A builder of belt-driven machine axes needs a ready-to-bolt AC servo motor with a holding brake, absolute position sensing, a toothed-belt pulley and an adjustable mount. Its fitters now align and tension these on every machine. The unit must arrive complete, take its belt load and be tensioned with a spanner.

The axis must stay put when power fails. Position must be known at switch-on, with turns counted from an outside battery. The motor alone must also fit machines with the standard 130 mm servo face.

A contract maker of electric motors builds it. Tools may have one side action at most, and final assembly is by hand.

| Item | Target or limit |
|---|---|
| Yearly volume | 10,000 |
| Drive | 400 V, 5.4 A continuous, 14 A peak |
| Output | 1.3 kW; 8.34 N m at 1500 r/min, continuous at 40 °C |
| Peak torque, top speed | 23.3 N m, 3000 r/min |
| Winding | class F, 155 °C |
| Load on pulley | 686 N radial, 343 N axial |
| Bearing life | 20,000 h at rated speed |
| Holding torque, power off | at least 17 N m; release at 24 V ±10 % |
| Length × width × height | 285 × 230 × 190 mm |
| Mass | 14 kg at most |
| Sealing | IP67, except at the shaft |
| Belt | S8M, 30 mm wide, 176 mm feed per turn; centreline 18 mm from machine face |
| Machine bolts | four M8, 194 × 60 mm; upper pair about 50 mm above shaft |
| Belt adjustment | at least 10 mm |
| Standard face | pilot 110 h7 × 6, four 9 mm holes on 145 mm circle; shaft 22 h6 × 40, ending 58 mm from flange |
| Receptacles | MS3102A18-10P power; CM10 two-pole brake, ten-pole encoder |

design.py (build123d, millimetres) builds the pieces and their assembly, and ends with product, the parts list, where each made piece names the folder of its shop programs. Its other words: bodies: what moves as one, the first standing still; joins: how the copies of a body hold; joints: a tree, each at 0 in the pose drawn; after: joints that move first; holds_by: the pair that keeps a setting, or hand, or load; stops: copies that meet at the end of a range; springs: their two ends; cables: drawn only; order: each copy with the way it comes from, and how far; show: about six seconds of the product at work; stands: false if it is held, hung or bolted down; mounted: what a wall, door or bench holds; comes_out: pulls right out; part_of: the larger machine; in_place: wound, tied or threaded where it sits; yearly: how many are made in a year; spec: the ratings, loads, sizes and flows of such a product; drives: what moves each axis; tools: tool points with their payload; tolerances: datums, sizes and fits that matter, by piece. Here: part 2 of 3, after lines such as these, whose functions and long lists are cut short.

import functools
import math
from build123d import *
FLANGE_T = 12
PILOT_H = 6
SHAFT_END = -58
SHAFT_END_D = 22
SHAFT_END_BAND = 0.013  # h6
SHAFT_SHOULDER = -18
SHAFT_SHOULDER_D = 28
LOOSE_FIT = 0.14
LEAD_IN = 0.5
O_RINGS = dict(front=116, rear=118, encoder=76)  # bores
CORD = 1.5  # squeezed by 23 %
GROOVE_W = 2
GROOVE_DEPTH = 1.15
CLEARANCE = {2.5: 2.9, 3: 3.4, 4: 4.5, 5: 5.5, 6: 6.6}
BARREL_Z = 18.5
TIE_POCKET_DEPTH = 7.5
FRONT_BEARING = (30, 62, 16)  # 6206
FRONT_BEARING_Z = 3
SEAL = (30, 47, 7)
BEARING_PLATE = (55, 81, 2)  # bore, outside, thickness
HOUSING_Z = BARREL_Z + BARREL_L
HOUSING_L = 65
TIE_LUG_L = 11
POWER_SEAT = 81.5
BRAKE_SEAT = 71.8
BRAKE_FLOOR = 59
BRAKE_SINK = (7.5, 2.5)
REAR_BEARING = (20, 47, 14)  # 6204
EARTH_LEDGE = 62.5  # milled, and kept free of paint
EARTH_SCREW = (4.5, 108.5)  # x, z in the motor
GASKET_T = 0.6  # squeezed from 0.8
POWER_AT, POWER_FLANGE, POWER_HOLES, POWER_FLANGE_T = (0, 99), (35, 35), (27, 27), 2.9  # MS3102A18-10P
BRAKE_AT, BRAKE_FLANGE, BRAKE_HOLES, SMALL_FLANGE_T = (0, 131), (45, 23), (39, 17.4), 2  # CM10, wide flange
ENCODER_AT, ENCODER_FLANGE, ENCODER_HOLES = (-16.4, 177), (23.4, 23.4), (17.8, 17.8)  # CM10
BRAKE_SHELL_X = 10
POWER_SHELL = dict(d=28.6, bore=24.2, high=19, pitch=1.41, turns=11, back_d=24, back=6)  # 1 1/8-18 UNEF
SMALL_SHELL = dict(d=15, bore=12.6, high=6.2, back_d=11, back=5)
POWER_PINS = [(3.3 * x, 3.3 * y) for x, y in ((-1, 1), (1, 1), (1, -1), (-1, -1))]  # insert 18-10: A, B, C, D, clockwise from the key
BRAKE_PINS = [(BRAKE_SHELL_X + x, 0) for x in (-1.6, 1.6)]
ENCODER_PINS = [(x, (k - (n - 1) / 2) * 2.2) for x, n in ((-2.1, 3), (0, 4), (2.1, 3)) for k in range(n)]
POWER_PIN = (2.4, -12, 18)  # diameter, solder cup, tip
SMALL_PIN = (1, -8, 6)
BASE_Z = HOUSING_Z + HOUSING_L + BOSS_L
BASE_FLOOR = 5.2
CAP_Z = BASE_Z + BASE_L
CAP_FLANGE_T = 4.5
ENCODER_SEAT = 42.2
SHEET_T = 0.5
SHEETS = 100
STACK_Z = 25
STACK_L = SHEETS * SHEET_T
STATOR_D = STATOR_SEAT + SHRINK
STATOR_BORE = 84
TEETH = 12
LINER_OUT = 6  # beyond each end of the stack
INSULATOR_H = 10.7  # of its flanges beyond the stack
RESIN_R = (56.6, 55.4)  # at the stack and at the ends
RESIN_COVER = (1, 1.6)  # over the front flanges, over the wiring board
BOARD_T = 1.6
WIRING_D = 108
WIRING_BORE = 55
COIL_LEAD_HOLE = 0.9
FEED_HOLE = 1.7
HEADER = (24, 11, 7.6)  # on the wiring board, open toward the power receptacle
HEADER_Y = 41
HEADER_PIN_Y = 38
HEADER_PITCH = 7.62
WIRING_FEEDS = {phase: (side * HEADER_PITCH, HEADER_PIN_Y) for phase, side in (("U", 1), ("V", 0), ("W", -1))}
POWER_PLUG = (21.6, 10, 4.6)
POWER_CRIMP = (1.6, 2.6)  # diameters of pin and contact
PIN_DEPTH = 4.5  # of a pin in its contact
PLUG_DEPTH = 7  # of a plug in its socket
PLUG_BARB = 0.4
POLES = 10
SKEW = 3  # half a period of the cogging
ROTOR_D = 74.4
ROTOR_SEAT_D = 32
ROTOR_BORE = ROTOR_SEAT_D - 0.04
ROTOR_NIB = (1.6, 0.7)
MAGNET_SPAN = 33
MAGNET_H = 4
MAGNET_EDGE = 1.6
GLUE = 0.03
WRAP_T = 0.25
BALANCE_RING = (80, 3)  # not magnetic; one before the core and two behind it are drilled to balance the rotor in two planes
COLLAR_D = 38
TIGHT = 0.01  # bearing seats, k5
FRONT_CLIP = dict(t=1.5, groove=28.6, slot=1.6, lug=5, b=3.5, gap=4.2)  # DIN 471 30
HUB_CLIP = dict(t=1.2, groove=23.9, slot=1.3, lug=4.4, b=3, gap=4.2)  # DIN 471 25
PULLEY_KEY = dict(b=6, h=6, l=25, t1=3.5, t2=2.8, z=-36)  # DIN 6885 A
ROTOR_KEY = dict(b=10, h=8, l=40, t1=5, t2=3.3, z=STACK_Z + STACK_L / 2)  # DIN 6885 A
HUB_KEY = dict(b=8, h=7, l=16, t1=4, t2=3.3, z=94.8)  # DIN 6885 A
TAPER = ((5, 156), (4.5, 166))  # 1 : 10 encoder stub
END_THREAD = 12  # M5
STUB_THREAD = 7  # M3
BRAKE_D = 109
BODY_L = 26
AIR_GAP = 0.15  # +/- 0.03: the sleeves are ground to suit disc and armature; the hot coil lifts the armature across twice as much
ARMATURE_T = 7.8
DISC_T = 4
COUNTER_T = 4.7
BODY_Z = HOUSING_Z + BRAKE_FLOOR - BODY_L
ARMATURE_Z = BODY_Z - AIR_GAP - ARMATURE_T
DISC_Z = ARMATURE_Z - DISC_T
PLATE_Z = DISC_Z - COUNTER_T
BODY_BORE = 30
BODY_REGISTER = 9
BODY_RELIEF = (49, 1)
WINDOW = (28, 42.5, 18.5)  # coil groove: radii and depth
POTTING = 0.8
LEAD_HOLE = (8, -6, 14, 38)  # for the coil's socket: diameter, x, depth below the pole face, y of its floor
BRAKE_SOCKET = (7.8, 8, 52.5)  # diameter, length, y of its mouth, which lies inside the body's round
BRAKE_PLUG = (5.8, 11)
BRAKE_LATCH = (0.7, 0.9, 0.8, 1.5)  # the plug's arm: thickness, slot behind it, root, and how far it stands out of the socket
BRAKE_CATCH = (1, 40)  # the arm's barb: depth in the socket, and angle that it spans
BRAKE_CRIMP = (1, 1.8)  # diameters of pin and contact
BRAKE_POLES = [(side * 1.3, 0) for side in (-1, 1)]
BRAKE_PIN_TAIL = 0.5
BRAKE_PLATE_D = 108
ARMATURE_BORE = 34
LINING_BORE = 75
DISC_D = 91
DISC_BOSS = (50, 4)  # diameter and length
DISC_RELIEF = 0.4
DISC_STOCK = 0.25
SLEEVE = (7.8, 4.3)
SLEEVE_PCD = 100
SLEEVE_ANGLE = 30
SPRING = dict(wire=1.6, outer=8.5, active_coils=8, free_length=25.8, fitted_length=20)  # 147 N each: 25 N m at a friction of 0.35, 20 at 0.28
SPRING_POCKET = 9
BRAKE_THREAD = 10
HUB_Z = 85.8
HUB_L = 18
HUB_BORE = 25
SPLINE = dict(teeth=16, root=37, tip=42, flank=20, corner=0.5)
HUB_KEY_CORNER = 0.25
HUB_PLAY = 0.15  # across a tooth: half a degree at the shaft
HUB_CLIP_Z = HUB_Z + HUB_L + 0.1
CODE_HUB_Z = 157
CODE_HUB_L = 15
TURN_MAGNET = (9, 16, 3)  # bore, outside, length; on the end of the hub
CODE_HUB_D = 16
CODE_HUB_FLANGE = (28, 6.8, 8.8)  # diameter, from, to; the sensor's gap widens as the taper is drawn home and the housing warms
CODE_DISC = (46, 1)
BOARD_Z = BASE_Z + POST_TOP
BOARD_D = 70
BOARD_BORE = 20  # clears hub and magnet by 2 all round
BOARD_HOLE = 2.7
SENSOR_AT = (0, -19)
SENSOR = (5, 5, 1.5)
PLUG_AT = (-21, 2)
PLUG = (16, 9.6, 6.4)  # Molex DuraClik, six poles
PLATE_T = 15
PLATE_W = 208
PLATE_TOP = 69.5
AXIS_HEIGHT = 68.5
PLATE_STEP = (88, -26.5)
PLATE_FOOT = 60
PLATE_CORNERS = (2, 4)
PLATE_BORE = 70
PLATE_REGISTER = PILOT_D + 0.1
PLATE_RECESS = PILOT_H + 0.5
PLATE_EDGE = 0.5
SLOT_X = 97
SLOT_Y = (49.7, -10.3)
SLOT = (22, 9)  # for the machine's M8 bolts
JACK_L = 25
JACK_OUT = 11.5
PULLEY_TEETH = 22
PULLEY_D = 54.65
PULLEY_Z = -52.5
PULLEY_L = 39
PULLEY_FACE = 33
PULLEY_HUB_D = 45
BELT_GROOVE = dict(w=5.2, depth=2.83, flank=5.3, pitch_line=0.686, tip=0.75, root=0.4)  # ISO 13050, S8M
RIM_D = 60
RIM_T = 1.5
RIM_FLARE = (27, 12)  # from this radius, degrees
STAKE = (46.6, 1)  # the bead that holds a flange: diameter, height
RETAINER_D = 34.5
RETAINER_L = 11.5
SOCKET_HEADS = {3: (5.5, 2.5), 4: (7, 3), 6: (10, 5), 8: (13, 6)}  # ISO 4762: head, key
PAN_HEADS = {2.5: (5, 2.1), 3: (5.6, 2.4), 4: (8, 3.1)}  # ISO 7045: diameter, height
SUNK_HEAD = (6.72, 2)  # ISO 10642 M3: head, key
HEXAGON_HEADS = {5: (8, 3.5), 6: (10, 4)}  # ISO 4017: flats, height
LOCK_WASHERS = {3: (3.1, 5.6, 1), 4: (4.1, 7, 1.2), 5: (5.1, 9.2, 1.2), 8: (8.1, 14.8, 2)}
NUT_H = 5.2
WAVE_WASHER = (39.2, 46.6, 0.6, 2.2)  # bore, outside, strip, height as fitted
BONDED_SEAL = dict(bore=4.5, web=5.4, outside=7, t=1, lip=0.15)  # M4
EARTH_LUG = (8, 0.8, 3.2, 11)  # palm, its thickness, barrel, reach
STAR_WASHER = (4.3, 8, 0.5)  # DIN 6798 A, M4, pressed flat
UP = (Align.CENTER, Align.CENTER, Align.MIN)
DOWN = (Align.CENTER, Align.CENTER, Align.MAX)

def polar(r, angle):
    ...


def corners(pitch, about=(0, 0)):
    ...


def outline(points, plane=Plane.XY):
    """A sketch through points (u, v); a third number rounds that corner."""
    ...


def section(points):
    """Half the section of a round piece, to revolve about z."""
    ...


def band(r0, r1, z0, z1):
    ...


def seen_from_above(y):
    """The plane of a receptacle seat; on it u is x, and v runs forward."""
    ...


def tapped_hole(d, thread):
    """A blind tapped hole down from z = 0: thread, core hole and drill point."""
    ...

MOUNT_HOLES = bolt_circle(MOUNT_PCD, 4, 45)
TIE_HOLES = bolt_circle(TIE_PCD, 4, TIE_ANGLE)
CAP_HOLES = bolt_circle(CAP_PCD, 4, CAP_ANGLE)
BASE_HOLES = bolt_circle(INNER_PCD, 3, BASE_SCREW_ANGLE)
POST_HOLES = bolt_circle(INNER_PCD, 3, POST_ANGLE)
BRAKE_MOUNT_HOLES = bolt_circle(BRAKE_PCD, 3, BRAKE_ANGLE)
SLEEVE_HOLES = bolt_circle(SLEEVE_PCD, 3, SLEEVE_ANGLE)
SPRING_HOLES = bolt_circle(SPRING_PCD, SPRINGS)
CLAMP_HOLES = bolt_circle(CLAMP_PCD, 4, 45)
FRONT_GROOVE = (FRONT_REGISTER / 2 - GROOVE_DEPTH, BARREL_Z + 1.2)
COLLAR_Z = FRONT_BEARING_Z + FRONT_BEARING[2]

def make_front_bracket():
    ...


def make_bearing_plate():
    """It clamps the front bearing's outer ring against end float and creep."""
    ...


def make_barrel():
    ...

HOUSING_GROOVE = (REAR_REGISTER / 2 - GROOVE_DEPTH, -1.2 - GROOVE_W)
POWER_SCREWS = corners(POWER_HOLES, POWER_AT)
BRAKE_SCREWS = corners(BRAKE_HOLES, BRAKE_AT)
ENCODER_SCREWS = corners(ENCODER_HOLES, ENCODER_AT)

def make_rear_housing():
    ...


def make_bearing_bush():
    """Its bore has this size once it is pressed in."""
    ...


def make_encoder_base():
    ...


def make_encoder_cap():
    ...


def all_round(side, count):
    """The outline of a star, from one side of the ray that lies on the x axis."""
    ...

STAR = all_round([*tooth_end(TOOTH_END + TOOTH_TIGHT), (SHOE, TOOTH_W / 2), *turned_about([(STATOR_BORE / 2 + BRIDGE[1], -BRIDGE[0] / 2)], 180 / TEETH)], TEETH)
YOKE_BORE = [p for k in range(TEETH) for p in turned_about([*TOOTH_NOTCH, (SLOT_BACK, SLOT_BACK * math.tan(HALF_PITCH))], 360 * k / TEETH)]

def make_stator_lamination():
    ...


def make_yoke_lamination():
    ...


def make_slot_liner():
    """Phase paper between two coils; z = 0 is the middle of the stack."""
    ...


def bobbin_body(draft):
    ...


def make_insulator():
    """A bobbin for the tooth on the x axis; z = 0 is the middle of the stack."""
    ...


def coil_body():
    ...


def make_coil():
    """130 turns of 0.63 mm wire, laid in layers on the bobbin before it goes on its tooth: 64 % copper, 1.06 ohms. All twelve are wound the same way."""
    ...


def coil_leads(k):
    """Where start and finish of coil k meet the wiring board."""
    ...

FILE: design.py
def make_wiring_board():
    with BuildPart() as board:
        with BuildSketch():
            Circle(WIRING_D / 2)
            Circle(WIRING_BORE / 2, mode=Mode.SUBTRACT)
            with Locations(*[polar(*lead) for k in range(TEETH) for lead in coil_leads(k)]):
                Circle(COIL_LEAD_HOLE / 2, mode=Mode.SUBTRACT)
            with Locations(*WIRING_FEEDS.values()):
                Circle(FEED_HOLE / 2, mode=Mode.SUBTRACT)
        extrude(amount=BOARD_T)
    return board.part


def make_stator_resin():
    """Epoxy, cast under vacuum: it fills the slots and encloses coil ends and wiring board, 1 mm thick at least between wire and iron. z = 0 is the middle of the stack."""
    end, bore, (wide, narrow) = STACK_L / 2, STATOR_BORE / 2 + 0.2, RESIN_R
    board, shoulder = end + INSULATOR_H, end + LINER_OUT + 1
    front, rear, lip = -board - RESIN_COVER[0], board + BOARD_T + RESIN_COVER[1], WIRING_BORE / 2 - 0.5
    with BuildPart() as resin:
        revolve(section([(bore, front), (narrow, front), (wide, -shoulder), (wide, shoulder), (narrow, rear), (lip, rear), (lip, board - 1), (bore, board - 1)]), Axis.Z)
        with BuildSketch():
            Circle(STATOR_D / 2)
            add(outline(YOKE_BORE), mode=Mode.SUBTRACT)
            add(outline(STAR))
        extrude(amount=end, both=True, mode=Mode.SUBTRACT)
        for core, start in ((bobbin_body(draft=0), 0), (coil_body(), 0), (make_slot_liner(), 180 / TEETH)):
            with PolarLocations(0, TEETH, start):
                add(core, mode=Mode.SUBTRACT)
        with Locations((0, 0, board)):
            add(ring(WIRING_BORE, WIRING_D, BOARD_T), mode=Mode.SUBTRACT)
        with Locations((0, HEADER_Y, board + BOARD_T)):
            Box(*HEADER, align=UP, mode=Mode.SUBTRACT)
        add(resin.solids().sort_by(SortBy.VOLUME)[-1], mode=Mode.REPLACE)
    return resin.part


PLUG_LIFT = HEADER[2] - 1 - POWER_PLUG[2]
PLUG_FLOOR = HEADER[1] / 2 - PLUG_DEPTH
PLUG_AXIS = PLUG_LIFT + POWER_PLUG[2] / 2
PLUG_POLES = [Pos(x, PLUG_FLOOR, PLUG_AXIS) * Rot(-90, 0, 0) for x, _ in WIRING_FEEDS.values()]


def make_crimp_contact(size, length):
    """It takes its pin at z = 0, and its lead at the other end."""
    with BuildPart() as contact:
        Cylinder(size[1] / 2, length, align=UP)
        Cylinder(size[0] / 2, PIN_DEPTH + LEAD_IN, align=UP, mode=Mode.SUBTRACT)
    return contact.part


def make_header_pin():
    """It rises from the wiring board and turns toward the plug. Its frame is the header's."""
    leg = HEADER_PIN_Y - HEADER_Y
    with BuildPart() as pin:
        with BuildLine(Plane.YZ):
            FilletPolyline((leg, -BOARD_T), (leg, PLUG_AXIS), (PLUG_FLOOR + PIN_DEPTH, PLUG_AXIS), radius=1.2)
        with BuildSketch(Plane.XY.offset(-BOARD_T)):
            with Locations((0, leg)):
                Circle(POWER_CRIMP[0] / 2)
        sweep()
    return pin.part


def power_plug_body():
    """Two cut corners key it, and a barb catches in a window of the header. Its frame is the header's."""
    half, top = POWER_PLUG[0] / 2, PLUG_LIFT + POWER_PLUG[2]
    side = [(half, PLUG_LIFT), (half, top - 1.5), (half - 1.5, top)]
    with BuildPart() as plug:
        extrude(outline(side + [(-x, z) for x, z in side[::-1]], Plane.XZ.offset(-PLUG_FLOOR)), amount=-POWER_PLUG[1])
        extrude(outline([(PLUG_FLOOR + 2, top), (PLUG_FLOOR + 4, top), (PLUG_FLOOR + 4, top + PLUG_BARB)], Plane.YZ), amount=2, both=True)
    return plug.part


def make_power_plug():
    with BuildPart() as plug:
        add(power_plug_body())
        with Locations(*PLUG_POLES):
            Cylinder(POWER_CRIMP[1] / 2, POWER_PLUG[1], align=UP, mode=Mode.SUBTRACT)
    return plug.part


def make_power_header():
    with BuildPart() as header:
        Box(*HEADER, align=UP)
        add(power_plug_body(), mode=Mode.SUBTRACT)
        with GridLocations(HEADER_PITCH, 0, len(WIRING_FEEDS), 1):
            add(make_header_pin(), mode=Mode.SUBTRACT)
        with Locations((0, PLUG_FLOOR + 3, HEADER[2])):
            Box(4.4, 2.2, 1, align=DOWN, mode=Mode.SUBTRACT)
    return header.part


# ======== Rotor

REAR_BEARING_Z = HOUSING_Z + BRAKE_FLOOR
RING_Z = STACK_Z - BALANCE_RING[1]
RING_END = STACK_Z + STACK_L + 2 * BALANCE_RING[1]
JOURNAL_R, REAR_JOURNAL_R, HUB_SEAT_R, END_R = (FRONT_BEARING[0] + TIGHT) / 2, (REAR_BEARING[0] + TIGHT) / 2, (HUB_BORE - 0.02) / 2, (SHAFT_END_D - SHAFT_END_BAND / 2) / 2
SHAFT_FRONT = [(END_R - 1, SHAFT_END), (END_R, SHAFT_END + 1), (END_R, SHAFT_SHOULDER), (SHAFT_SHOULDER_D / 2 - LEAD_IN, SHAFT_SHOULDER), (SHAFT_SHOULDER_D / 2, SHAFT_SHOULDER + LEAD_IN),
               (SHAFT_SHOULDER_D / 2, -PILOT_H - 3.5), (JOURNAL_R, -PILOT_H - 0.5), (JOURNAL_R, COLLAR_Z), (COLLAR_D / 2 - LEAD_IN, COLLAR_Z), (COLLAR_D / 2, COLLAR_Z + LEAD_IN), (COLLAR_D / 2, RING_Z)]
SHAFT_REAR = [TAPER[1], TAPER[0], (TAPER[0][0], BASE_Z + 1.5), (REAR_JOURNAL_R - LEAD_IN, BASE_Z + 1.5), (REAR_JOURNAL_R, BASE_Z + 1), (REAR_JOURNAL_R, REAR_BEARING_Z), (HUB_SEAT_R - LEAD_IN, REAR_BEARING_Z),
              (HUB_SEAT_R, REAR_BEARING_Z - LEAD_IN), (HUB_SEAT_R, HUB_Z), (ROTOR_SEAT_D / 2 - 1, HUB_Z), (ROTOR_SEAT_D / 2 - 0.5, HUB_Z - LEAD_IN), (ROTOR_SEAT_D / 2 - 0.5, RING_END + 2.5), (ROTOR_SEAT_D / 2, RING_END + 1), (ROTOR_SEAT_D / 2, RING_Z)]
SHAFT_GROOVES = [(FRONT_CLIP, FRONT_BEARING_Z - FRONT_CLIP["slot"]), (HUB_CLIP, HUB_CLIP_Z)]
KEY_SEATS = [(key, d / 2 - key["t1"]) for key, d in ((PULLEY_KEY, SHAFT_END_D), (ROTOR_KEY, ROTOR_SEAT_D), (HUB_KEY, HUB_BORE))]
ROTOR_KEYWAY = (ROTOR_KEY["b"] + 0.1, ROTOR_BORE / 2 + ROTOR_KEY["t2"], 0.3)  # width, reach, corner
NIB_ANGLE = 180 / POLES - SKEW / 2


def make_shaft():
    with BuildPart() as shaft:
        revolve(section([(0, SHAFT_END), *SHAFT_FRONT, *SHAFT_REAR[::-1], (0, TAPER[1][1])]), Axis.Z)
        for clip, z in SHAFT_GROOVES:
            revolve(band(clip["groove"] / 2, COLLAR_D / 2, z, z + clip["slot"]), Axis.Z, mode=Mode.SUBTRACT)
        for key, floor in KEY_SEATS:
            with BuildSketch(seen_from_above(floor)):
                with Locations((0, -key["z"])):
                    SlotOverall(key["l"], key["b"], rotation=90)
            extrude(amount=key["h"], mode=Mode.SUBTRACT)
        with Locations(Pos(0, 0, SHAFT_END) * Rot(180, 0, 0)):
            add(tapped_hole(5, END_THREAD), mode=Mode.SUBTRACT)
        with Locations((0, 0, TAPER[1][1])):
            add(tapped_hole(3, STUB_THREAD), mode=Mode.SUBTRACT)
    return shaft.part


def make_rotor_lamination():
    """Its nibs stand half the skew off the keyway; the sheets of the second row are turned over."""
    width, reach, corner = ROTOR_KEYWAY
    with BuildPart() as sheet:
        with BuildSketch():
            Circle(ROTOR_D / 2)
            with PolarLocations(ROTOR_D / 2, POLES, NIB_ANGLE):  # nibs that space the magnets
                RectangleRounded(2 * ROTOR_NIB[1], ROTOR_NIB[0], 0.3)
            Circle(ROTOR_BORE / 2, mode=Mode.SUBTRACT)
            RectangleRounded(width, reach, corner, align=(Align.CENTER, Align.MIN), mode=Mode.SUBTRACT)
        extrude(amount=SHEET_T)
    return sheet.part


CROWN_R = ROTOR_D / 2 + GLUE + MAGNET_H


def make_magnet():
    r, half = ROTOR_D / 2 + GLUE, MAGNET_SPAN / 2
    with BuildPart() as magnet:
        with BuildSketch():
            with BuildLine():
                ThreePointArc(polar(r, -half), (r, 0), polar(r, half))
                Line(polar(r, half), polar(r + MAGNET_EDGE, half))
                ThreePointArc(polar(r + MAGNET_EDGE, half), (CROWN_R, 0), polar(r + MAGNET_EDGE, -half))
                Line(polar(r + MAGNET_EDGE, -half), polar(r, -half))
            make_face()
        extrude(amount=STACK_L / 2)
    return magnet.part


def ring(bore, outside, thickness):
    with BuildPart() as piece:
        revolve(band(bore / 2, outside / 2, 0, thickness), Axis.Z)
    return piece.part


def make_rotor_tape():
    return ring(2 * CROWN_R, 2 * (CROWN_R + WRAP_T), STACK_L)


def make_balance_ring():
    return ring(ROTOR_BORE, *BALANCE_RING)


# ======== Brake

BODY_R = (BRAKE_D - LOOSE_FIT) / 2
BODY_OUTSIDE = [(BODY_R - LEAD_IN, BODY_L), (BODY_R, BODY_L - LEAD_IN), (BODY_R, BODY_L - BODY_REGISTER), (BRAKE_PLATE_D / 2, BODY_L - BODY_REGISTER - LEAD_IN), (BRAKE_PLATE_D / 2, 0)]
BODY_INSIDE = [(BODY_RELIEF[0] / 2, BODY_L), (BODY_RELIEF[0] / 2, BODY_L - BODY_RELIEF[1]), (BODY_BORE / 2, BODY_L - BODY_RELIEF[1]), (BODY_BORE / 2, 0)]
POCKET_DEPTH = SPRING["fitted_length"] - AIR_GAP
SLEEVE_L = BODY_Z - DISC_Z
BRAKE_COIL_R = (WINDOW[0] + 0.2, WINDOW[1] - 0.2)


def make_magnet_body():
    with BuildPart() as body:
        revolve(section(BODY_OUTSIDE + BODY_INSIDE[::-1]), Axis.Z)
        revolve(band(WINDOW[0], WINDOW[1], 0, WINDOW[2]), Axis.Z, mode=Mode.SUBTRACT)
        with Locations(*SPRING_HOLES):
            Cylinder(SPRING_POCKET / 2, POCKET_DEPTH, align=UP, mode=Mode.SUBTRACT)
        with Locations(*[Pos(x, y) * Rot(180, 0, 0) for x, y in SLEEVE_HOLES], *[Pos(x, y, BODY_L) for x, y in BRAKE_MOUNT_HOLES]):
            add(tapped_hole(4, BRAKE_THREAD), mode=Mode.SUBTRACT)
        d, x, z, floor = LEAD_HOLE
        with Locations(seen_from_above(floor)), Locations((x, -z)):  # the coil's socket is potted in here
            Cylinder(d / 2, BODY_R - floor, align=UP, mode=Mode.SUBTRACT)
    return body.part


def make_brake_coil():
    """1530 turns of 0.355 mm wire, 59 ohms, cast in epoxy. At 120 C and 21.6 V it pulls 1740 N across 0.15 mm and 870 N across 0.3."""
    return ring(2 * BRAKE_COIL_R[0], 2 * BRAKE_COIL_R[1], WINDOW[2] - POTTING)


def brake_plug_body():
    """A flat keys it, and a barb opposite catches in the socket. z = 0 is the socket's mouth."""
    d, length = BRAKE_PLUG
    r, barb, span = d / 2, -BRAKE_CATCH[0], BRAKE_CATCH[1]
    with BuildPart() as plug:
        revolve(section([(0, -PLUG_DEPTH), (r - 0.4, -PLUG_DEPTH), (r, 0.4 - PLUG_DEPTH), (r, length - PLUG_DEPTH), (0, length - PLUG_DEPTH)]), Axis.Z)
        revolve(Rot(0, 0, -90 - span / 2) * section([(r, barb - 1.5), (r + PLUG_BARB, barb), (r, barb)]), Axis.Z, span)
        with Locations((0, r + 0.2)):
            Box(d, 2, 2 * length, mode=Mode.SUBTRACT)
    return plug.part


def make_brake_plug():
    """The barb stands on an arm that springs from the nose. Pressed at its free end, it lets go."""
    d, length = BRAKE_PLUG
    arm, slot, root, tip = BRAKE_LATCH
    with BuildPart() as plug:
        add(brake_plug_body())
        with Locations((0, arm + slot / 2 - d / 2, root - PLUG_DEPTH)):
            Box(d, slot, length, align=UP, mode=Mode.SUBTRACT)
        with Locations((0, arm / 2 - d / 2, tip)):
            Box(d, arm + slot, length, align=UP, mode=Mode.SUBTRACT)
        with Locations(*[(*pole, -PLUG_DEPTH) for pole in BRAKE_POLES]):
            Cylinder(BRAKE_CRIMP[1] / 2, length, align=UP, mode=Mode.SUBTRACT)
    return plug.part


def make_socket_pin():
    tail = BRAKE_SOCKET[1] + BRAKE_PIN_TAIL
    with BuildPart() as pin:
        with Locations((0, 0, -tail)):
            Cylinder(BRAKE_CRIMP[0] / 2, tail - PLUG_DEPTH + PIN_DEPTH, align=UP)
    return pin.part


def make_brake_socket():
    with BuildPart() as socket:
        Cylinder(BRAKE_SOCKET[0] / 2, BRAKE_SOCKET[1], align=DOWN)
        add(brake_plug_body(), mode=Mode.SUBTRACT)
        with Locations(*BRAKE_POLES):
            add(make_socket_pin(), mode=Mode.SUBTRACT)
    return socket.part


ARMATURE_NOTCH = SLEEVE[0] + 0.3


def make_armature():
    with BuildPart() as armature:
        with BuildSketch():
            Circle(BRAKE_PLATE_D / 2)
            Circle(ARMATURE_BORE / 2, mode=Mode.SUBTRACT)
            with PolarLocations(SLEEVE_PCD / 2 + 5, 3, SLEEVE_ANGLE):  # the sleeves take the braking torque here
                SlotCenterToCenter(10, ARMATURE_NOTCH, mode=Mode.SUBTRACT)
        extrude(amount=ARMATURE_T)
    return armature.part


def make_counter_plate():
    with BuildPart() as plate:
        with BuildSketch():
            Circle(BRAKE_PLATE_D / 2)
            Circle(LINING_BORE / 2, mode=Mode.SUBTRACT)
            with Locations(*SLEEVE_HOLES):
                Circle(CLEARANCE[4] / 2, mode=Mode.SUBTRACT)
        extrude(amount=COUNTER_T)
    return plate.part


def spline(grow=0.0):
    """The teeth of the brake hub, grown all round."""
    s, flank = SPLINE, math.radians(SPLINE["flank"])
    pitch_r = (s["root"] + s["tip"]) / 4
    half = math.pi * pitch_r / s["teeth"] / 2 + grow / math.cos(flank)
    side = [(r, half - (r - pitch_r) * math.tan(flank), s["corner"]) for r in (s["tip"] / 2 + grow, s["root"] / 2 + grow)]
    return outline(all_round(side, s["teeth"]))


def disc_blank():
    """The friction disc as pressed. Its web lies back from the armature, so that only the rim grips."""
    r, top, web, (boss, boss_l) = DISC_D / 2, DISC_T + DISC_STOCK, DISC_T - DISC_RELIEF, DISC_BOSS
    with BuildPart() as disc:
        revolve(section([(0, -boss_l), (boss / 2 - 0.3, -boss_l), (boss / 2, 0, 1), (LINING_BORE / 2 - 2, 0), (LINING_BORE / 2 - 1, -DISC_STOCK), (r, -DISC_STOCK), (r - 0.1, top), (LINING_BORE / 2, top),
                         (LINING_BORE / 2 - 1, web), (0, web)]), Axis.Z)
        loft([Pos(0, 0, -boss_l) * spline(HUB_PLAY / 2 + 0.07), Pos(0, 0, web) * spline(HUB_PLAY / 2)], ruled=True, mode=Mode.SUBTRACT)
    return disc.part


def make_friction_disc():
    with BuildPart() as disc:
        add(disc_blank())
        for z in (-1, DISC_T):
            revolve(band(DISC_BOSS[0] / 2 + 3, DISC_D, z, z + 1), Axis.Z, mode=Mode.SUBTRACT)
    return disc.part


def keyed_bore(d, key, corner):
    with BuildSketch() as bore:
        Circle(d / 2)
        with Locations((0, d / 4 + key["t2"] / 2)):
            RectangleRounded(key["b"] + 0.02, d / 2 + key["t2"], corner)
    return bore.sketch


def make_brake_hub():
    with BuildPart() as hub:
        extrude(spline(), amount=HUB_L - 1)
        loft([Pos(0, 0, HUB_L - 1) * spline(-0.2), Pos(0, 0, HUB_L) * spline(-0.9)], ruled=True)  # the teeth find their way into the disc
        extrude(keyed_bore(HUB_BORE, HUB_KEY, HUB_KEY_CORNER), amount=HUB_L, mode=Mode.SUBTRACT)
    return hub.part


def make_brake_sleeve():
    return ring(SLEEVE[1], SLEEVE[0], SLEEVE_L)


def make_brake_spring():
    return ring(SPRING["outer"] - 2 * SPRING["wire"], SPRING["outer"], SPRING["fitted_length"])


# ======== Encoder


def taper_r(z):
    (r0, z0), (r1, z1) = TAPER
    return r0 + (r1 - r0) * (z - z0) / (z1 - z0)


CODE_HUB_FLOOR = TAPER[1][1] + 0.5 - CODE_HUB_Z
CODE_HUB_BORE = [(taper_r(CODE_HUB_Z) + 0.3, 0), (taper_r(CODE_HUB_Z + 0.3), 0.3), (taper_r(CODE_HUB_Z + CODE_HUB_FLOOR), CODE_HUB_FLOOR)]
CODE_HUB_FRONT = [(CODE_HUB_D / 2 - 0.3, 0), (CODE_HUB_D / 2, 0.3), (CODE_HUB_D / 2, CODE_HUB_FLANGE[1]), (CODE_HUB_FLANGE[0] / 2, CODE_HUB_FLANGE[1]), (CODE_HUB_FLANGE[0] / 2, CODE_HUB_FLANGE[2])]
MAGNET_SEAT = (TURN_MAGNET[0] / 2 - GLUE, CODE_HUB_L - TURN_MAGNET[2])
CODE_HUB_REAR = [(MAGNET_SEAT[0] - 0.3, CODE_HUB_L), (MAGNET_SEAT[0], CODE_HUB_L - 0.3), MAGNET_SEAT, (CODE_HUB_D / 2 - 0.3, MAGNET_SEAT[1]), (CODE_HUB_D / 2, MAGNET_SEAT[1] - 0.3),
                 (CODE_HUB_D / 2, CODE_HUB_FLANGE[2])]


def make_encoder_hub():
    with BuildPart() as hub:
        revolve(section([*CODE_HUB_FRONT, *CODE_HUB_REAR[::-1], (0, CODE_HUB_L), (0, CODE_HUB_FLOOR), *CODE_HUB_BORE[::-1]]), Axis.Z)
        Cylinder(CLEARANCE[3] / 2, CODE_HUB_L, align=UP, mode=Mode.SUBTRACT)
    return hub.part


def make_code_disc():
    return ring(CODE_HUB_D + 0.1, *CODE_DISC)


def make_encoder_board():
    with BuildPart() as board:
        with BuildSketch():
            Circle(BOARD_D / 2)
            Circle(BOARD_BORE / 2, mode=Mode.SUBTRACT)
            with Locations(*POST_HOLES):
                Circle(BOARD_HOLE / 2, mode=Mode.SUBTRACT)
        extrude(amount=BOARD_T)
    return board.part


def make_optical_sensor():
    with BuildPart() as sensor:
        Box(*SENSOR, align=DOWN)
    return sensor.part

def make_encoder_plug():
    with BuildPart() as plug:
        Box(*PLUG, align=UP)
        with Locations((0, PLUG[1] / 2 - 2, PLUG[2])):  # keyway
            Box(PLUG[0] - 5, 4, 0.6, align=DOWN, mode=Mode.SUBTRACT)
    return plug.part


# ======== Tension plate and pulley


def plate_outline():
    x, (step_x, step_y) = PLATE_W / 2, PLATE_STEP
    side = [(PLATE_FOOT, -AXIS_HEIGHT), (step_x, step_x - PLATE_FOOT - AXIS_HEIGHT), (step_x, step_y, 2.5), (x, step_y, PLATE_CORNERS[1]), (x, PLATE_TOP, PLATE_CORNERS[0])]
    return side + [(-p[0], *p[1:]) for p in side[::-1]]


SLOTS = [(side * SLOT_X, y) for side in (-1, 1) for y in SLOT_Y]


def make_tension_plate():
    """z = 0 is the face toward the pulley."""
    with BuildPart() as plate:
        extrude(outline(plate_outline()), amount=PLATE_T)
        chamfer(plate.edges().group_by(Axis.Z)[0] + plate.edges().group_by(Axis.Z)[-1], PLATE_EDGE)
        revolve(section([(0, 0), (PLATE_BORE / 2, 0), (PLATE_BORE / 2, PLATE_T - PLATE_RECESS), (PLATE_REGISTER / 2, PLATE_T - PLATE_RECESS), (PLATE_REGISTER / 2, PLATE_T - PLATE_EDGE),
                         (PLATE_REGISTER / 2 + PLATE_EDGE, PLATE_T), (0, PLATE_T)]), Axis.Z, mode=Mode.SUBTRACT)
        with BuildSketch():
            with Locations(*SLOTS):
                SlotOverall(*SLOT, rotation=90)
            with Locations(*MOUNT_HOLES):
                Circle(4)
        extrude(amount=PLATE_T, mode=Mode.SUBTRACT)
        with Locations(seen_from_above(PLATE_TOP)), Locations(*[(side * SLOT_X, -PLATE_T / 2) for side in (-1, 1)]):  # M6, into the upper slots
            Cylinder(3, PLATE_TOP - SLOT_Y[0], align=DOWN, mode=Mode.SUBTRACT)
    return plate.part


PULLEY_HUB_L = (PULLEY_L - PULLEY_FACE) / 2
PULLEY_SEAT = SHAFT_SHOULDER - PULLEY_Z
PULLEY_MOUTH = [(SHAFT_SHOULDER_D / 2 + 0.5, PULLEY_L), (SHAFT_SHOULDER_D / 2 + 0.5, PULLEY_SEAT), (SHAFT_END_D / 2 + LEAD_IN, PULLEY_SEAT), (SHAFT_END_D / 2, PULLEY_SEAT - LEAD_IN)]


def pulley_teeth():
    """The flanks of a groove are arcs about centres on the belt's pitch line."""
    g, r = BELT_GROOVE, PULLEY_D / 2
    rim = math.sqrt(r**2 - g["w"] ** 2 / 4)
    centre = (rim + g["pitch_line"], g["w"] / 2 - math.sqrt(g["flank"] ** 2 - g["pitch_line"] ** 2))
    with BuildSketch() as groove:
        with Locations((r - g["depth"], 0)):
            Rectangle(g["depth"] + 1, 2 * g["w"], align=(Align.MIN, Align.CENTER))
        for side in (-1, 1):
            with Locations((centre[0], side * centre[1])):
                Circle(g["flank"], mode=Mode.INTERSECT)
        fillet(groove.vertices().group_by(Axis.X)[0], g["root"])
    with BuildSketch() as teeth:
        Circle(r)
        with PolarLocations(0, PULLEY_TEETH):
            add(groove.sketch, mode=Mode.SUBTRACT)
        fillet([v for v in teeth.vertices() if abs(math.hypot(v.X, v.Y) - r) < 1e-4], g["tip"])
    return teeth.sketch


@functools.cache
def pulley_blank():
    """The pulley before its flanges are staked on."""
    with BuildPart() as pulley:
        extrude(Pos(0, 0, PULLEY_HUB_L) * pulley_teeth(), amount=PULLEY_FACE)
        Cylinder(PULLEY_HUB_D / 2, PULLEY_L, align=UP)
        extrude(keyed_bore(SHAFT_END_D, PULLEY_KEY, 0.1), amount=PULLEY_L, mode=Mode.SUBTRACT)
        revolve(section([(0, PULLEY_L), *PULLEY_MOUTH, (0, PULLEY_MOUTH[-1][1])]), Axis.Z, mode=Mode.SUBTRACT)
    return pulley.part


def make_pulley():
    with BuildPart() as pulley:
        add(pulley_blank())
        for z, way in ((PULLEY_HUB_L - RIM_T, -1), (PULLEY_L - PULLEY_HUB_L + RIM_T, 1)):  # each hub's edge is rolled over its flange
            r, end = PULLEY_HUB_D / 2, z + way * (PULLEY_HUB_L - RIM_T)
            revolve(section([(r, z), (STAKE[0] / 2, z), (STAKE[0] / 2, z + way * 0.3), (r, z + way * STAKE[1])]), Axis.Z)
            revolve(section([(r, z + way * STAKE[1]), (r, end), (r - 2, end)]), Axis.Z, mode=Mode.SUBTRACT)
    return pulley.part


def rim_section():
    """A flange from z = 0, flared away from the belt."""
    (knee, angle), r = RIM_FLARE, RIM_D / 2
    rise, lean = (r - knee) * math.tan(math.radians(angle)), RIM_T * math.tan(math.radians(angle / 2))
    return [(PULLEY_HUB_D / 2 + 0.05, 0), (knee, 0), (r, rise), (r, rise + RIM_T / math.cos(math.radians(angle))), (knee - lean, RIM_T), (PULLEY_HUB_D / 2 + 0.05, RIM_T)]


def make_pulley_flange():
    with BuildPart() as flange:
        revolve(section(rim_section()), Axis.Z)
    return flange.part


RETAINER_FLOOR = RETAINER_L - (PULLEY_Z - SHAFT_END) - 0.5
RETAINER_OUTSIDE = [(RETAINER_D / 2 - 0.3, RETAINER_L), (RETAINER_D / 2, RETAINER_L - 0.3), (RETAINER_D / 2, 0.4), (RETAINER_D / 2 - 0.4, 0)]
RETAINER_BORE = [(SHAFT_END_D / 2 + 0.6, RETAINER_L), (SHAFT_END_D / 2 + 0.1, RETAINER_L - 0.5), (SHAFT_END_D / 2 + 0.1, RETAINER_FLOOR)]


def make_retainer():
    with BuildPart() as retainer:
        revolve(section([*RETAINER_OUTSIDE, (0, 0), (0, RETAINER_FLOOR), *RETAINER_BORE[::-1]]), Axis.Z)
        Cylinder(CLEARANCE[5] / 2, RETAINER_L, align=UP, mode=Mode.SUBTRACT)
    return retainer.part


# ======== Bought parts


def shank(d, length):
    return [(0, -length), (d / 2 - 0.1 * d, -length), (d / 2, 0.1 * d - length), (d / 2, 0)]


def make_socket_screw(d, length):
    head, key = SOCKET_HEADS[d]
    with BuildPart() as screw:
        revolve(section([*shank(d, length), (head / 2, 0), (head / 2, 0.9 * d), (head / 2 - 0.1 * d, d), (0, d)]), Axis.Z)
        with BuildSketch(Plane.XY.offset(d)):
            RegularPolygon(key / 2, 6, major_radius=False)
        extrude(amount=-0.55 * d, mode=Mode.SUBTRACT)
    return screw.part


def make_pan_screw(d, length):
    head, high = PAN_HEADS[d]
    with BuildPart() as screw:
        revolve(section([*shank(d, length), (head / 2, 0), (head / 2, high, 0.6 * high), (0, high)]), Axis.Z)
        with BuildSketch(Plane.XY.offset(high)):
            Rectangle(d, 0.22 * d)
            Rectangle(0.22 * d, d)
        extrude(amount=-0.6 * high, mode=Mode.SUBTRACT)
    return screw.part


def make_sunk_screw(d, length):
    head, key = SUNK_HEAD
    with BuildPart() as screw:
        revolve(section([*shank(d, length)[:-1], (d / 2, (d - head) / 2), (head / 2, 0), (0, 0)]), Axis.Z)
        with BuildSketch():
            RegularPolygon(key / 2, 6, major_radius=False)
        extrude(amount=-0.4 * d, mode=Mode.SUBTRACT)
    return screw.part


def hexagon_head(flats, high):
    with BuildPart() as head:
        with BuildSketch():
            RegularPolygon(flats / 2, 6, major_radius=False)
        extrude(amount=high)
        revolve(section([(0, 0), (0.49 * flats, 0), (0.6 * flats, 0.065 * flats), (0.6 * flats, high - 0.065 * flats), (0.49 * flats, high), (0, high)]), Axis.Z, mode=Mode.INTERSECT)
    return head.part


def make_hexagon_screw(d, length):
    with BuildPart() as screw:
        add(hexagon_head(*HEXAGON_HEADS[d]))
        revolve(section([*shank(d, length), (0, 0)]), Axis.Z)
    return screw.part


def make_lock_nut():
    with BuildPart() as nut:
        add(hexagon_head(HEXAGON_HEADS[6][0], NUT_H))
        Cylinder(3, NUT_H, align=UP, mode=Mode.SUBTRACT)
    return nut.part


def make_lock_washer(d):
    bore, outside, t = LOCK_WASHERS[d]
    with BuildPart() as washer:
        add(ring(bore, outside, t))
        with Locations(Location((outside / 2, 0, t / 2), (30, 0, 0))):
            Box(outside / 2 + 1, 0.3, 4 * t, mode=Mode.SUBTRACT)
    return washer.part


def make_star_washer():
    bore, outside, t = STAR_WASHER
    with BuildPart() as washer:
        add(ring(bore, outside, t))
        with PolarLocations(outside / 2, 11):
            Box(2, 0.4, 4 * t, mode=Mode.SUBTRACT)
    return washer.part


def make_bonded_seal_ring():
    return ring(BONDED_SEAL["web"], BONDED_SEAL["outside"], BONDED_SEAL["t"])


def make_bonded_seal_lip():
    """As sold: the screw presses the lip flush with the ring."""
    r, web, t, out = BONDED_SEAL["bore"] / 2, BONDED_SEAL["web"] / 2, BONDED_SEAL["t"], BONDED_SEAL["lip"]
    side = [(r, 0.3 * t), (r + 0.25 * (web - r), -out), (r + 0.5 * (web - r), -out), (web, 0)]
    with BuildPart() as lip:
        revolve(section(side + [(x, t - z) for x, z in side[::-1]]), Axis.Z)
    return lip.part


def make_bearing_ring(size, outer):
    """Inner or outer ring of a sealed ball bearing; the row of balls and the seals count to the outer one."""
    bore, outside, width = size
    split, ball = bore + 0.32 * (outside - bore), 0.3 * (outside - bore)
    with BuildPart() as race:
        add(ring(split + 0.4, outside, width) if outer else ring(bore, split, width))
        chamfer(race.edges().filter_by(GeomType.CIRCLE).group_by(SortBy.RADIUS)[-1 if outer else 0], 0.6)
        with Locations((0, 0, width / 2)):
            Torus((bore + outside) / 4, ball / 2 + (0 if outer else 0.03), mode=Mode.ADD if outer else Mode.SUBTRACT)
    return race.part


def make_shaft_seal():
    r, h, w = SEAL[0] / 2, (SEAL[1] - SEAL[0]) / 2, SEAL[2]
    case = [(0.93, 0), (1, 0.1), (1, 0.9), (0.93, 1), (0.76, 1), (0.72, 0.95), (0.72, 0.28)]
    lips = [(0.3, 0.28), (0.25, 0.42), (0.3, 0.56), (0.4, 0.66), (0.3, 0.76), (0.36, 0.88), (0.23, 0.95), (0, 0.72), (0.205, 0.28), (0.21, 0.18), (0, 0.1), (0, 0.04), (0.22, 0)]
    with BuildPart() as seal:
        revolve(section([(r + a * h, b * w) for a, b in case] + [(r + a * w, b * w) for a, b in lips]), Axis.Z)
    return seal.part


def make_o_ring(bore):
    with BuildPart() as o_ring:
        Torus((bore + CORD) / 2, CORD / 2)
    return o_ring.part


def make_wave_washer():
    bore, outside, t, high = WAVE_WASHER
    edges = [Edge.make_spline([(*polar(d / 2, a), (high - t) / 2 * (1 + math.cos(math.radians(3 * a)))) for a in range(0, 360, 10)], periodic=True) for d in (bore, outside)]
    with BuildPart() as washer:
        extrude(Face.make_surface_from_curves(*edges), amount=t, dir=(0, 0, 1))
    return washer.part


def make_shaft_circlip(c):
    inner, across = c["groove"] / 2, c["gap"] / 2 + 2
    with BuildPart() as clip:
        with BuildSketch():
            with Locations((0, 0.2 * c["b"])):
                Circle(inner + 0.8 * c["b"])
            with Locations((-across, -0.6 * inner), (across, -0.6 * inner)):
                Rectangle(4, inner + c["lug"], align=(Align.CENTER, Align.MAX))
            Circle(inner + c["lug"], mode=Mode.INTERSECT)
            Circle(inner, mode=Mode.SUBTRACT)
            Rectangle(c["gap"], inner + 2 * c["lug"], align=(Align.CENTER, Align.MAX), mode=Mode.SUBTRACT)
            with Locations(*[(side * across, -math.sqrt((inner + c["lug"] - 2) ** 2 - across**2)) for side in (-1, 1)]):
                Circle(1, mode=Mode.SUBTRACT)
        extrude(amount=c["t"])
    return clip.part


def make_key(key):
    with BuildPart() as bar:
        with BuildSketch():
            SlotOverall(key["l"], key["b"])
        extrude(amount=key["h"])
        chamfer(bar.edges().group_by(Axis.Z)[0] + bar.edges().group_by(Axis.Z)[-1], 0.3)
    return bar.part


def flange_outline(size, holes, screw):
    with BuildSketch() as flange:
        RectangleRounded(*size, 2.5)
        with Locations(*corners(holes)):
            Circle(screw / 2 + 0.1, mode=Mode.SUBTRACT)
    return flange.sketch


def make_gasket(size, holes, screw, shell, x=0):
    with BuildPart() as gasket:
        extrude(flange_outline(size, holes, screw), amount=GASKET_T)
        with Locations((x, 0)):
            Cylinder(shell["back_d"] / 2 + 0.3, GASKET_T, align=UP, mode=Mode.SUBTRACT)
    return gasket.part


def make_power_receptacle():
    s, t = POWER_SHELL, POWER_FLANGE_T
    r, root, top = s["d"] / 2, s["d"] / 2 - 0.75, t + s["high"]
    thread = [p for k in range(s["turns"]) for z in [t + 1 + k * s["pitch"]] for p in ((root, z), (r, z + 0.42 * s["pitch"]), (r, z + 0.58 * s["pitch"]))]
    with BuildPart() as shell:
        extrude(flange_outline(POWER_FLANGE, POWER_HOLES, 3), amount=t)
        revolve(section([(0, -s["back"]), (s["back_d"] / 2, -s["back"]), (s["back_d"] / 2, 0), (root, 0), *thread, (root, t + 1 + s["turns"] * s["pitch"]), (root, top - 0.4), (root - 0.4, top),
                         (s["bore"] / 2, top), (s["bore"] / 2, t + 2), (0, t + 2)]), Axis.Z)
        with Locations((-s["bore"] / 2, 0, t)):  # key
            Box(2.6, 1.6, s["high"] - 1, align=UP)
        with Locations(*POWER_PINS):
            Cylinder(POWER_PIN[0] / 2, 30, mode=Mode.SUBTRACT)
    return shell.part


def make_small_receptacle(size, holes, screw, pins, x=0):
    s, t = SMALL_SHELL, SMALL_FLANGE_T
    with BuildPart() as round_part:
        revolve(section([(0, -s["back"]), (s["back_d"] / 2, -s["back"]), (s["back_d"] / 2, 0), (s["d"] / 2, 0), (s["d"] / 2, t + s["high"] - 0.3), (s["d"] / 2 - 0.3, t + s["high"]),
                         (s["bore"] / 2, t + s["high"]), (s["bore"] / 2, t), (0, t)]), Axis.Z)
        with BuildSketch(Plane.XY.offset(t)):  # coupling lugs and key
            with PolarLocations(s["d"] / 2 - 0.2, 3, 30):
                Rectangle(1.2, 3)
            with Locations((-s["bore"] / 2, 0)):
                Rectangle(1.2, 1)
        extrude(amount=s["high"] - 1.5)
    with BuildPart() as shell:
        extrude(flange_outline(size, holes, screw), amount=t)
        with Locations((x, 0)):
            add(round_part.part)
        with Locations(*pins):
            Cylinder(SMALL_PIN[0] / 2, 20, mode=Mode.SUBTRACT)
    return shell.part


def make_contact(pin):
    d, cup, tip = pin
    with BuildPart() as contact:
        revolve(section([(0, cup), (d / 2, cup), (d / 2, tip, 0.45 * d), (0, tip)]), Axis.Z)
    return contact.part


def make_earth_lug():
    palm, t, barrel, reach = EARTH_LUG
    with BuildPart() as lug:
        with BuildSketch():
            Circle(palm / 2)
            Rectangle(reach - 2, barrel - 0.6, align=(Align.MIN, Align.CENTER))
            Circle(STAR_WASHER[0] / 2, mode=Mode.SUBTRACT)
        extrude(amount=t)
        with BuildSketch(Plane.YZ.offset(reach - 4.5)):
            with Locations((0, barrel / 2)):
                Circle(barrel / 2)
                Circle(barrel / 2 - t + 0.05, mode=Mode.SUBTRACT)
        extrude(amount=4.5)
    return lug.part


# ======== Assembly

MOTOR = Location(Plane(origin=(0, 0, AXIS_HEIGHT), x_dir=(0, -1, 0), z_dir=(-1, 0, 0)))


def at(z, place=(0, 0), turn=0):
    """A place in the motor, facing the rear."""
    return MOTOR * Rot(0, 0, turn) * Pos(*place, z)


def facing_front(z, place=(0, 0)):
    return at(z, place) * Rot(180, 0, 0)


def on_top(y, place):
    """A place (x, z) in the motor at height y, facing up."""
    return MOTOR * Location(seen_from_above(y)) * Pos(place[0], -place[1])


def key_place(k):
    key, floor = KEY_SEATS[k]
    return on_top(floor, (0, key["z"])) * Rot(0, 0, 90)


def rotor_sheet_place(k):
    return at(STACK_Z + k * SHEET_T) if k < SHEETS / 2 else at(STACK_Z + (k + 1) * SHEET_T) * Rot(0, 180, 0)


def point(x, y, z):
    return [-z, -x, AXIS_HEIGHT + y]


def way(x, y, z):
    return [-z, -x, y]


POWER_Y, BRAKE_Y, ENCODER_Y = (seat + GASKET_T for seat in (POWER_SEAT, BRAKE_SEAT, ENCODER_SEAT))
STACK_MIDDLE = STACK_Z + STACK_L / 2
WIRING_Z = STACK_Z + STACK_L + INSULATOR_H
BRAKE_SOCKET_AT = (LEAD_HOLE[1], BODY_Z + LEAD_HOLE[2])
EARTH_LUG_Y = EARTH_LEDGE + STAR_WASHER[2]
RETAINER_Z = PULLEY_Z - RETAINER_L
MAGNET_PLACES = [(STACK_Z + row * STACK_L / 2, 360 * k / POLES + (row - 0.5) * SKEW) for row in range(2) for k in range(POLES)]
BRAKE_SEAL_Z = HOUSING_Z + HOUSING_L - BRAKE_SINK[1]

if __name__ == "__main__":
    stator_sheet, rotor_sheet, liner, coil, insulator, magnet = make_stator_lamination(), make_rotor_lamination(), make_slot_liner(), make_coil(), make_insulator(), make_magnet()
    sleeve, spring, rim, encoder_o_ring, power_pin, small_pin = make_brake_sleeve(), make_brake_spring(), make_pulley_flange(), make_o_ring(O_RINGS["encoder"]), make_contact(POWER_PIN), make_contact(SMALL_PIN)
    m8x25, m6x25, m4x25, m4x12, m3x20, m3x10 = (make_socket_screw(*size) for size in ((8, 25), (6, 25), (4, 25), (4, 12), (3, 20), (3, 10)))
    m3x8, m25x6, jack, nut, sunk = make_pan_screw(3, 8), make_pan_screw(2.5, 6), make_hexagon_screw(6, JACK_L), make_lock_nut(), make_sunk_screw(3, 10)
    washer3, washer4, washer8, seal_ring, seal_lip = make_lock_washer(3), make_lock_washer(4), make_lock_washer(8), make_bonded_seal_ring(), make_bonded_seal_lip()
    yoke_sheet, balance_ring, header_pin, socket_pin = make_yoke_lamination(), make_balance_ring(), make_header_pin(), make_socket_pin()
    power_crimp, brake_crimp = make_crimp_contact(POWER_CRIMP, POWER_PLUG[1]), make_crimp_contact(BRAKE_CRIMP, BRAKE_PLUG[1])
    flange_screws = [(POWER_Y + POWER_FLANGE_T, p) for p in POWER_SCREWS] + [(BRAKE_Y + SMALL_FLANGE_T, p) for p in BRAKE_SCREWS]
    assembly = Compound(children=[
        at(0) * make_front_bracket(),  # Front bracket-1
        at(BARREL_Z) * make_barrel(),  # Barrel-1
        at(HOUSING_Z) * make_rear_housing(),  # Rear housing-1
        at(BASE_Z) * make_encoder_base(),  # Encoder base-1
        at(CAP_Z) * make_encoder_cap(),  # Encoder cap-1
        *[facing_front(TIE_POCKET_DEPTH, p) * m6x25 for p in TIE_HOLES],  # Tie screw
        *[at(HOUSING_Z + TIE_LUG_L, p) * m6x25 for p in TIE_HOLES],  # Tie screw
        *[at(BASE_Z + BASE_FLOOR, p) * m3x10 for p in BASE_HOLES],  # Base screw
        *[at(CAP_Z + CAP_FLANGE_T, p) * m3x20 for p in CAP_HOLES],  # Cap screw
        at(FRONT_GROOVE[1] + GROOVE_W / 2) * make_o_ring(O_RINGS["front"]),  # Front O-ring-1
        at(HOUSING_Z + HOUSING_GROOVE[1] + GROOVE_W / 2) * make_o_ring(O_RINGS["rear"]),  # Rear O-ring-1
        *[at(z) * encoder_o_ring for z in (BASE_Z + GROOVE_DEPTH / 2, CAP_Z - GROOVE_DEPTH / 2)],  # Encoder O-ring
        # Stator
        *[at(STACK_Z + k * SHEET_T) * stator_sheet for k in range(SHEETS)],  # Stator lamination
        *[at(STACK_Z + k * SHEET_T) * yoke_sheet for k in range(SHEETS)],  # Yoke lamination
        *[at(STACK_MIDDLE, turn=360 * (k + 0.5) / TEETH) * liner for k in range(TEETH)],  # Slot liner
        *[at(STACK_MIDDLE, turn=360 * k / TEETH) * insulator for k in range(TEETH)],  # Insulator
        *[at(STACK_MIDDLE, turn=360 * k / TEETH) * coil for k in range(TEETH)],  # Coil
        at(WIRING_Z) * make_wiring_board(),  # Wiring board-1
        at(WIRING_Z + BOARD_T, (0, HEADER_Y)) * make_power_header(),  # Power header-1
        *[at(WIRING_Z + BOARD_T, (x, HEADER_Y)) * header_pin for x, _ in WIRING_FEEDS.values()],  # Header pin
        at(WIRING_Z + BOARD_T, (0, HEADER_Y)) * make_power_plug(),  # Power plug-1
        *[at(WIRING_Z + BOARD_T, (0, HEADER_Y)) * pole * power_crimp for pole in PLUG_POLES],  # Power crimp contact
        at(STACK_MIDDLE) * make_stator_resin(),  # Stator resin-1
        # Rotor and bearings
        at(0) * make_shaft(),  # Shaft-1
        key_place(1) * make_key(ROTOR_KEY),  # Rotor key-1
        *[rotor_sheet_place(k) * rotor_sheet for k in range(SHEETS)],  # Rotor lamination
        *[at(z, turn=angle) * magnet for z, angle in MAGNET_PLACES],  # Magnet
        at(STACK_Z) * make_rotor_tape(),  # Rotor tape-1
        *[at(z) * balance_ring for z in (RING_Z, STACK_Z + STACK_L, RING_END - BALANCE_RING[1])],  # Balance ring
        at(FRONT_BEARING_Z) * make_bearing_ring(FRONT_BEARING, False),  # Front bearing inner-1
        at(FRONT_BEARING_Z) * make_bearing_ring(FRONT_BEARING, True),  # Front bearing outer-1
        at(REAR_BEARING_Z) * make_bearing_ring(REAR_BEARING, False),  # Rear bearing inner-1
        at(REAR_BEARING_Z) * make_bearing_ring(REAR_BEARING, True),  # Rear bearing outer-1
        at(REAR_BEARING_Z) * make_bearing_bush(),  # Bearing bush-1
        at(COLLAR_Z) * make_bearing_plate(),  # Bearing plate-1
        *[at(COLLAR_Z + BEARING_PLATE[2], p) * sunk for p in CLAMP_HOLES],  # Clamp screw
        at(FRONT_BEARING_Z - FRONT_CLIP["t"]) * make_shaft_circlip(FRONT_CLIP),  # Bearing circlip-1
        at(-PILOT_H) * make_shaft_seal(),  # Shaft seal-1
        at(BASE_Z) * make_wave_washer(),  # Wave washer-1
        # Brake
        at(BODY_Z) * make_magnet_body(),  # Magnet body-1
        at(BODY_Z + POTTING) * make_brake_coil(),  # Brake coil-1
        on_top(BRAKE_SOCKET[2], BRAKE_SOCKET_AT) * make_brake_socket(),  # Brake socket-1
        *[on_top(BRAKE_SOCKET[2], BRAKE_SOCKET_AT) * Pos(*pole) * socket_pin for pole in BRAKE_POLES],  # Socket pin
        on_top(BRAKE_SOCKET[2], BRAKE_SOCKET_AT) * make_brake_plug(),  # Brake plug-1
        *[on_top(BRAKE_SOCKET[2] - PLUG_DEPTH, BRAKE_SOCKET_AT) * Pos(*pole) * brake_crimp for pole in BRAKE_POLES],  # Brake crimp contact
        *[at(BODY_Z - AIR_GAP, p) * spring for p in SPRING_HOLES],  # Brake spring
        at(ARMATURE_Z) * make_armature(),  # Armature-1
        at(DISC_Z) * make_friction_disc(),  # Friction disc-1
        at(PLATE_Z) * make_counter_plate(),  # Counter plate-1
        *[at(DISC_Z, p) * sleeve for p in SLEEVE_HOLES],  # Brake sleeve
        *[facing_front(PLATE_Z, p) * washer4 for p in SLEEVE_HOLES],  # Sleeve washer
        *[facing_front(PLATE_Z - LOCK_WASHERS[4][2], p) * m4x25 for p in SLEEVE_HOLES],  # Sleeve screw
        *[at(BRAKE_SEAL_Z, p) * seal_ring for p in BRAKE_MOUNT_HOLES],  # Bonded seal ring
        *[at(BRAKE_SEAL_Z, p) * seal_lip for p in BRAKE_MOUNT_HOLES],  # Bonded seal lip
        *[at(BRAKE_SEAL_Z + BONDED_SEAL["t"], p) * m4x12 for p in BRAKE_MOUNT_HOLES],  # Brake screw
        at(HUB_Z) * make_brake_hub(),  # Brake hub-1
        key_place(2) * make_key(HUB_KEY),  # Hub key-1
        at(HUB_CLIP_Z) * make_shaft_circlip(HUB_CLIP),  # Hub circlip-1
        # Encoder
        at(CODE_HUB_Z) * make_encoder_hub(),  # Encoder hub-1
        at(CODE_HUB_Z + CODE_HUB_FLANGE[2]) * make_code_disc(),  # Code disc-1
        at(CODE_HUB_Z + MAGNET_SEAT[1]) * ring(*TURN_MAGNET),  # Turn magnet-1
        at(CODE_HUB_Z + CODE_HUB_L) * washer3,  # Hub washer-1
        at(CODE_HUB_Z + CODE_HUB_L + LOCK_WASHERS[3][2]) * make_socket_screw(3, 12),  # Hub screw-1
        at(BOARD_Z) * make_encoder_board(),  # Encoder board-1
        at(BOARD_Z, SENSOR_AT) * make_optical_sensor(),  # Optical sensor-1
        at(BOARD_Z + BOARD_T, PLUG_AT) * make_encoder_plug(),  # Encoder plug-1
        *[at(BOARD_Z + BOARD_T, p) * m25x6 for p in POST_HOLES],  # Small screw
        # Receptacles
        on_top(POWER_SEAT, POWER_AT) * make_gasket(POWER_FLANGE, POWER_HOLES, 3, POWER_SHELL),  # Power gasket-1
        on_top(POWER_Y, POWER_AT) * make_power_receptacle(),  # Power receptacle-1
        *[on_top(POWER_Y, POWER_AT) * Pos(*p) * power_pin for p in POWER_PINS],  # Power contact
        on_top(BRAKE_SEAT, BRAKE_AT) * make_gasket(BRAKE_FLANGE, BRAKE_HOLES, 3, SMALL_SHELL, BRAKE_SHELL_X),  # Brake gasket-1
        on_top(BRAKE_Y, BRAKE_AT) * make_small_receptacle(BRAKE_FLANGE, BRAKE_HOLES, 3, BRAKE_PINS, BRAKE_SHELL_X),  # Brake receptacle-1
        *[on_top(BRAKE_Y, BRAKE_AT) * Pos(*p) * small_pin for p in BRAKE_PINS],  # Brake contact
        on_top(ENCODER_SEAT, ENCODER_AT) * make_gasket(ENCODER_FLANGE, ENCODER_HOLES, 2.5, SMALL_SHELL),  # Encoder gasket-1
        on_top(ENCODER_Y, ENCODER_AT) * make_small_receptacle(ENCODER_FLANGE, ENCODER_HOLES, 2.5, ENCODER_PINS),  # Encoder receptacle-1
        *[on_top(ENCODER_Y, ENCODER_AT) * Pos(*p) * small_pin for p in ENCODER_PINS],  # Encoder contact
        *[on_top(y, p) * washer3 for y, p in flange_screws],  # Flange washer
        *[on_top(y + LOCK_WASHERS[3][2], p) * m3x8 for y, p in flange_screws],  # Flange screw
        *[on_top(ENCODER_Y + SMALL_FLANGE_T, p) * m25x6 for p in ENCODER_SCREWS],  # Small screw
        on_top(EARTH_LEDGE, EARTH_SCREW) * make_star_washer(),  # Star washer-1
        on_top(EARTH_LUG_Y, EARTH_SCREW) * Rot(0, 0, 180) * make_earth_lug(),  # Earth lug-1
        on_top(EARTH_LUG_Y + EARTH_LUG[1], EARTH_SCREW) * washer4,  # Earth washer-1
        on_top(EARTH_LUG_Y + EARTH_LUG[1] + LOCK_WASHERS[4][2], EARTH_SCREW) * make_pan_screw(4, 8),  # Earth screw-1
        # Tension plate and pulley
        at(-PLATE_T) * make_tension_plate(),  # Tension plate-1
        *[at(FLANGE_T, p) * washer8 for p in MOUNT_HOLES],  # Motor washer
        *[at(FLANGE_T + LOCK_WASHERS[8][2], p) * m8x25 for p in MOUNT_HOLES],  # Motor screw
        *[on_top(PLATE_TOP + JACK_OUT, (side * SLOT_X, -PLATE_T / 2)) * Rot(0, 0, 20) * jack for side in (1, -1)],  # Jack screw
        *[on_top(PLATE_TOP, (side * SLOT_X, -PLATE_T / 2)) * Rot(0, 0, 30) * nut for side in (1, -1)],  # Lock nut
        key_place(0) * make_key(PULLEY_KEY),  # Pulley key-1
        at(PULLEY_Z) * make_pulley(),  # Pulley-1
        *[place * rim for place in (facing_front(PULLEY_Z + PULLEY_HUB_L), at(PULLEY_Z + PULLEY_L - PULLEY_HUB_L))],  # Pulley flange
        at(RETAINER_Z) * make_retainer(),  # Retainer-1
        facing_front(RETAINER_Z) * ring(5.3, 10, 1),  # End washer-1
        facing_front(RETAINER_Z - 1) * make_lock_washer(5),  # End lock washer-1
        facing_front(RETAINER_Z - 1 - LOCK_WASHERS[5][2]) * make_hexagon_screw(5, 16),  # End screw-1
    ])

# ======== Product

PAINT = "black paint"
BLACK = "blackened steel"
AXIS = [1, 0, 0]
FROM_FRONT, FROM_REAR, FROM_ABOVE, FROM_BELOW = [1, 0, 0], [-1, 0, 0], [0, 0, 1], [0, 0, -1]


def copies(name, count, first=1):
    return [f"{name}-{k}" for k in range(first, first + count)]


def made(folder, material, finish, **more):
    return {"folder": folder, "material": material, "finish": finish, **more}


def bought(name, material, finish, grams, **more):
    return {"bought": name, "material": material, "finish": finish, "grams": grams, **more}


def put(names, source, travel):
    return {"put": [names] if isinstance(names, str) else names, "from": source, "travel": travel}


def lead(d, finish, *through, body="frame"):
    """A wire through points (x, y, z) of the motor, each with its direction."""
    return {"d": d, "finish": finish, "through": [[body, point(*p), way(*v)] for p, v in through]}


def cup(place, y, size, pin):
    """The end of a contact's solder cup."""
    return place[0] + pin[0], y + size[1], place[1] - pin[1]


def phase_lead(phase, pin, finish, *loop):
    """From the plug to the receptacle. Its slack lies in the pedestal, and is too short to reach the rotor."""
    start = (WIRING_FEEDS[phase][0], HEADER_Y + PLUG_FLOOR + POWER_PLUG[1], WIRING_Z + BOARD_T + PLUG_AXIS)
    return lead(2, finish, (start, (0, 1, 0)), *loop, (cup(POWER_AT, POWER_Y, POWER_PIN, pin), (0, 1, 0)))


def earth_lead(pin):
    """It lies in a loop beside the phase leads in the pedestal."""
    x, y, z = EARTH_SCREW[0] - EARTH_LUG[3], EARTH_LUG_Y + EARTH_LUG[2] / 2, EARTH_SCREW[1]
    return lead(1.7, "green plastic", ((x, y, z), (-1, 0, 0)), ((-13, 68.5, 106), (-0.5, 1, -0.7)), ((-13.5, 71, 94.5), (0, -0.6, -1)), ((-13.5, 56.5, 93), (0, -0.9, 1)),
                ((-11, 58.5, 106.5), (0.5, 1, 0.5)), (cup(POWER_AT, POWER_Y, POWER_PIN, pin), (0, 1, 0)))
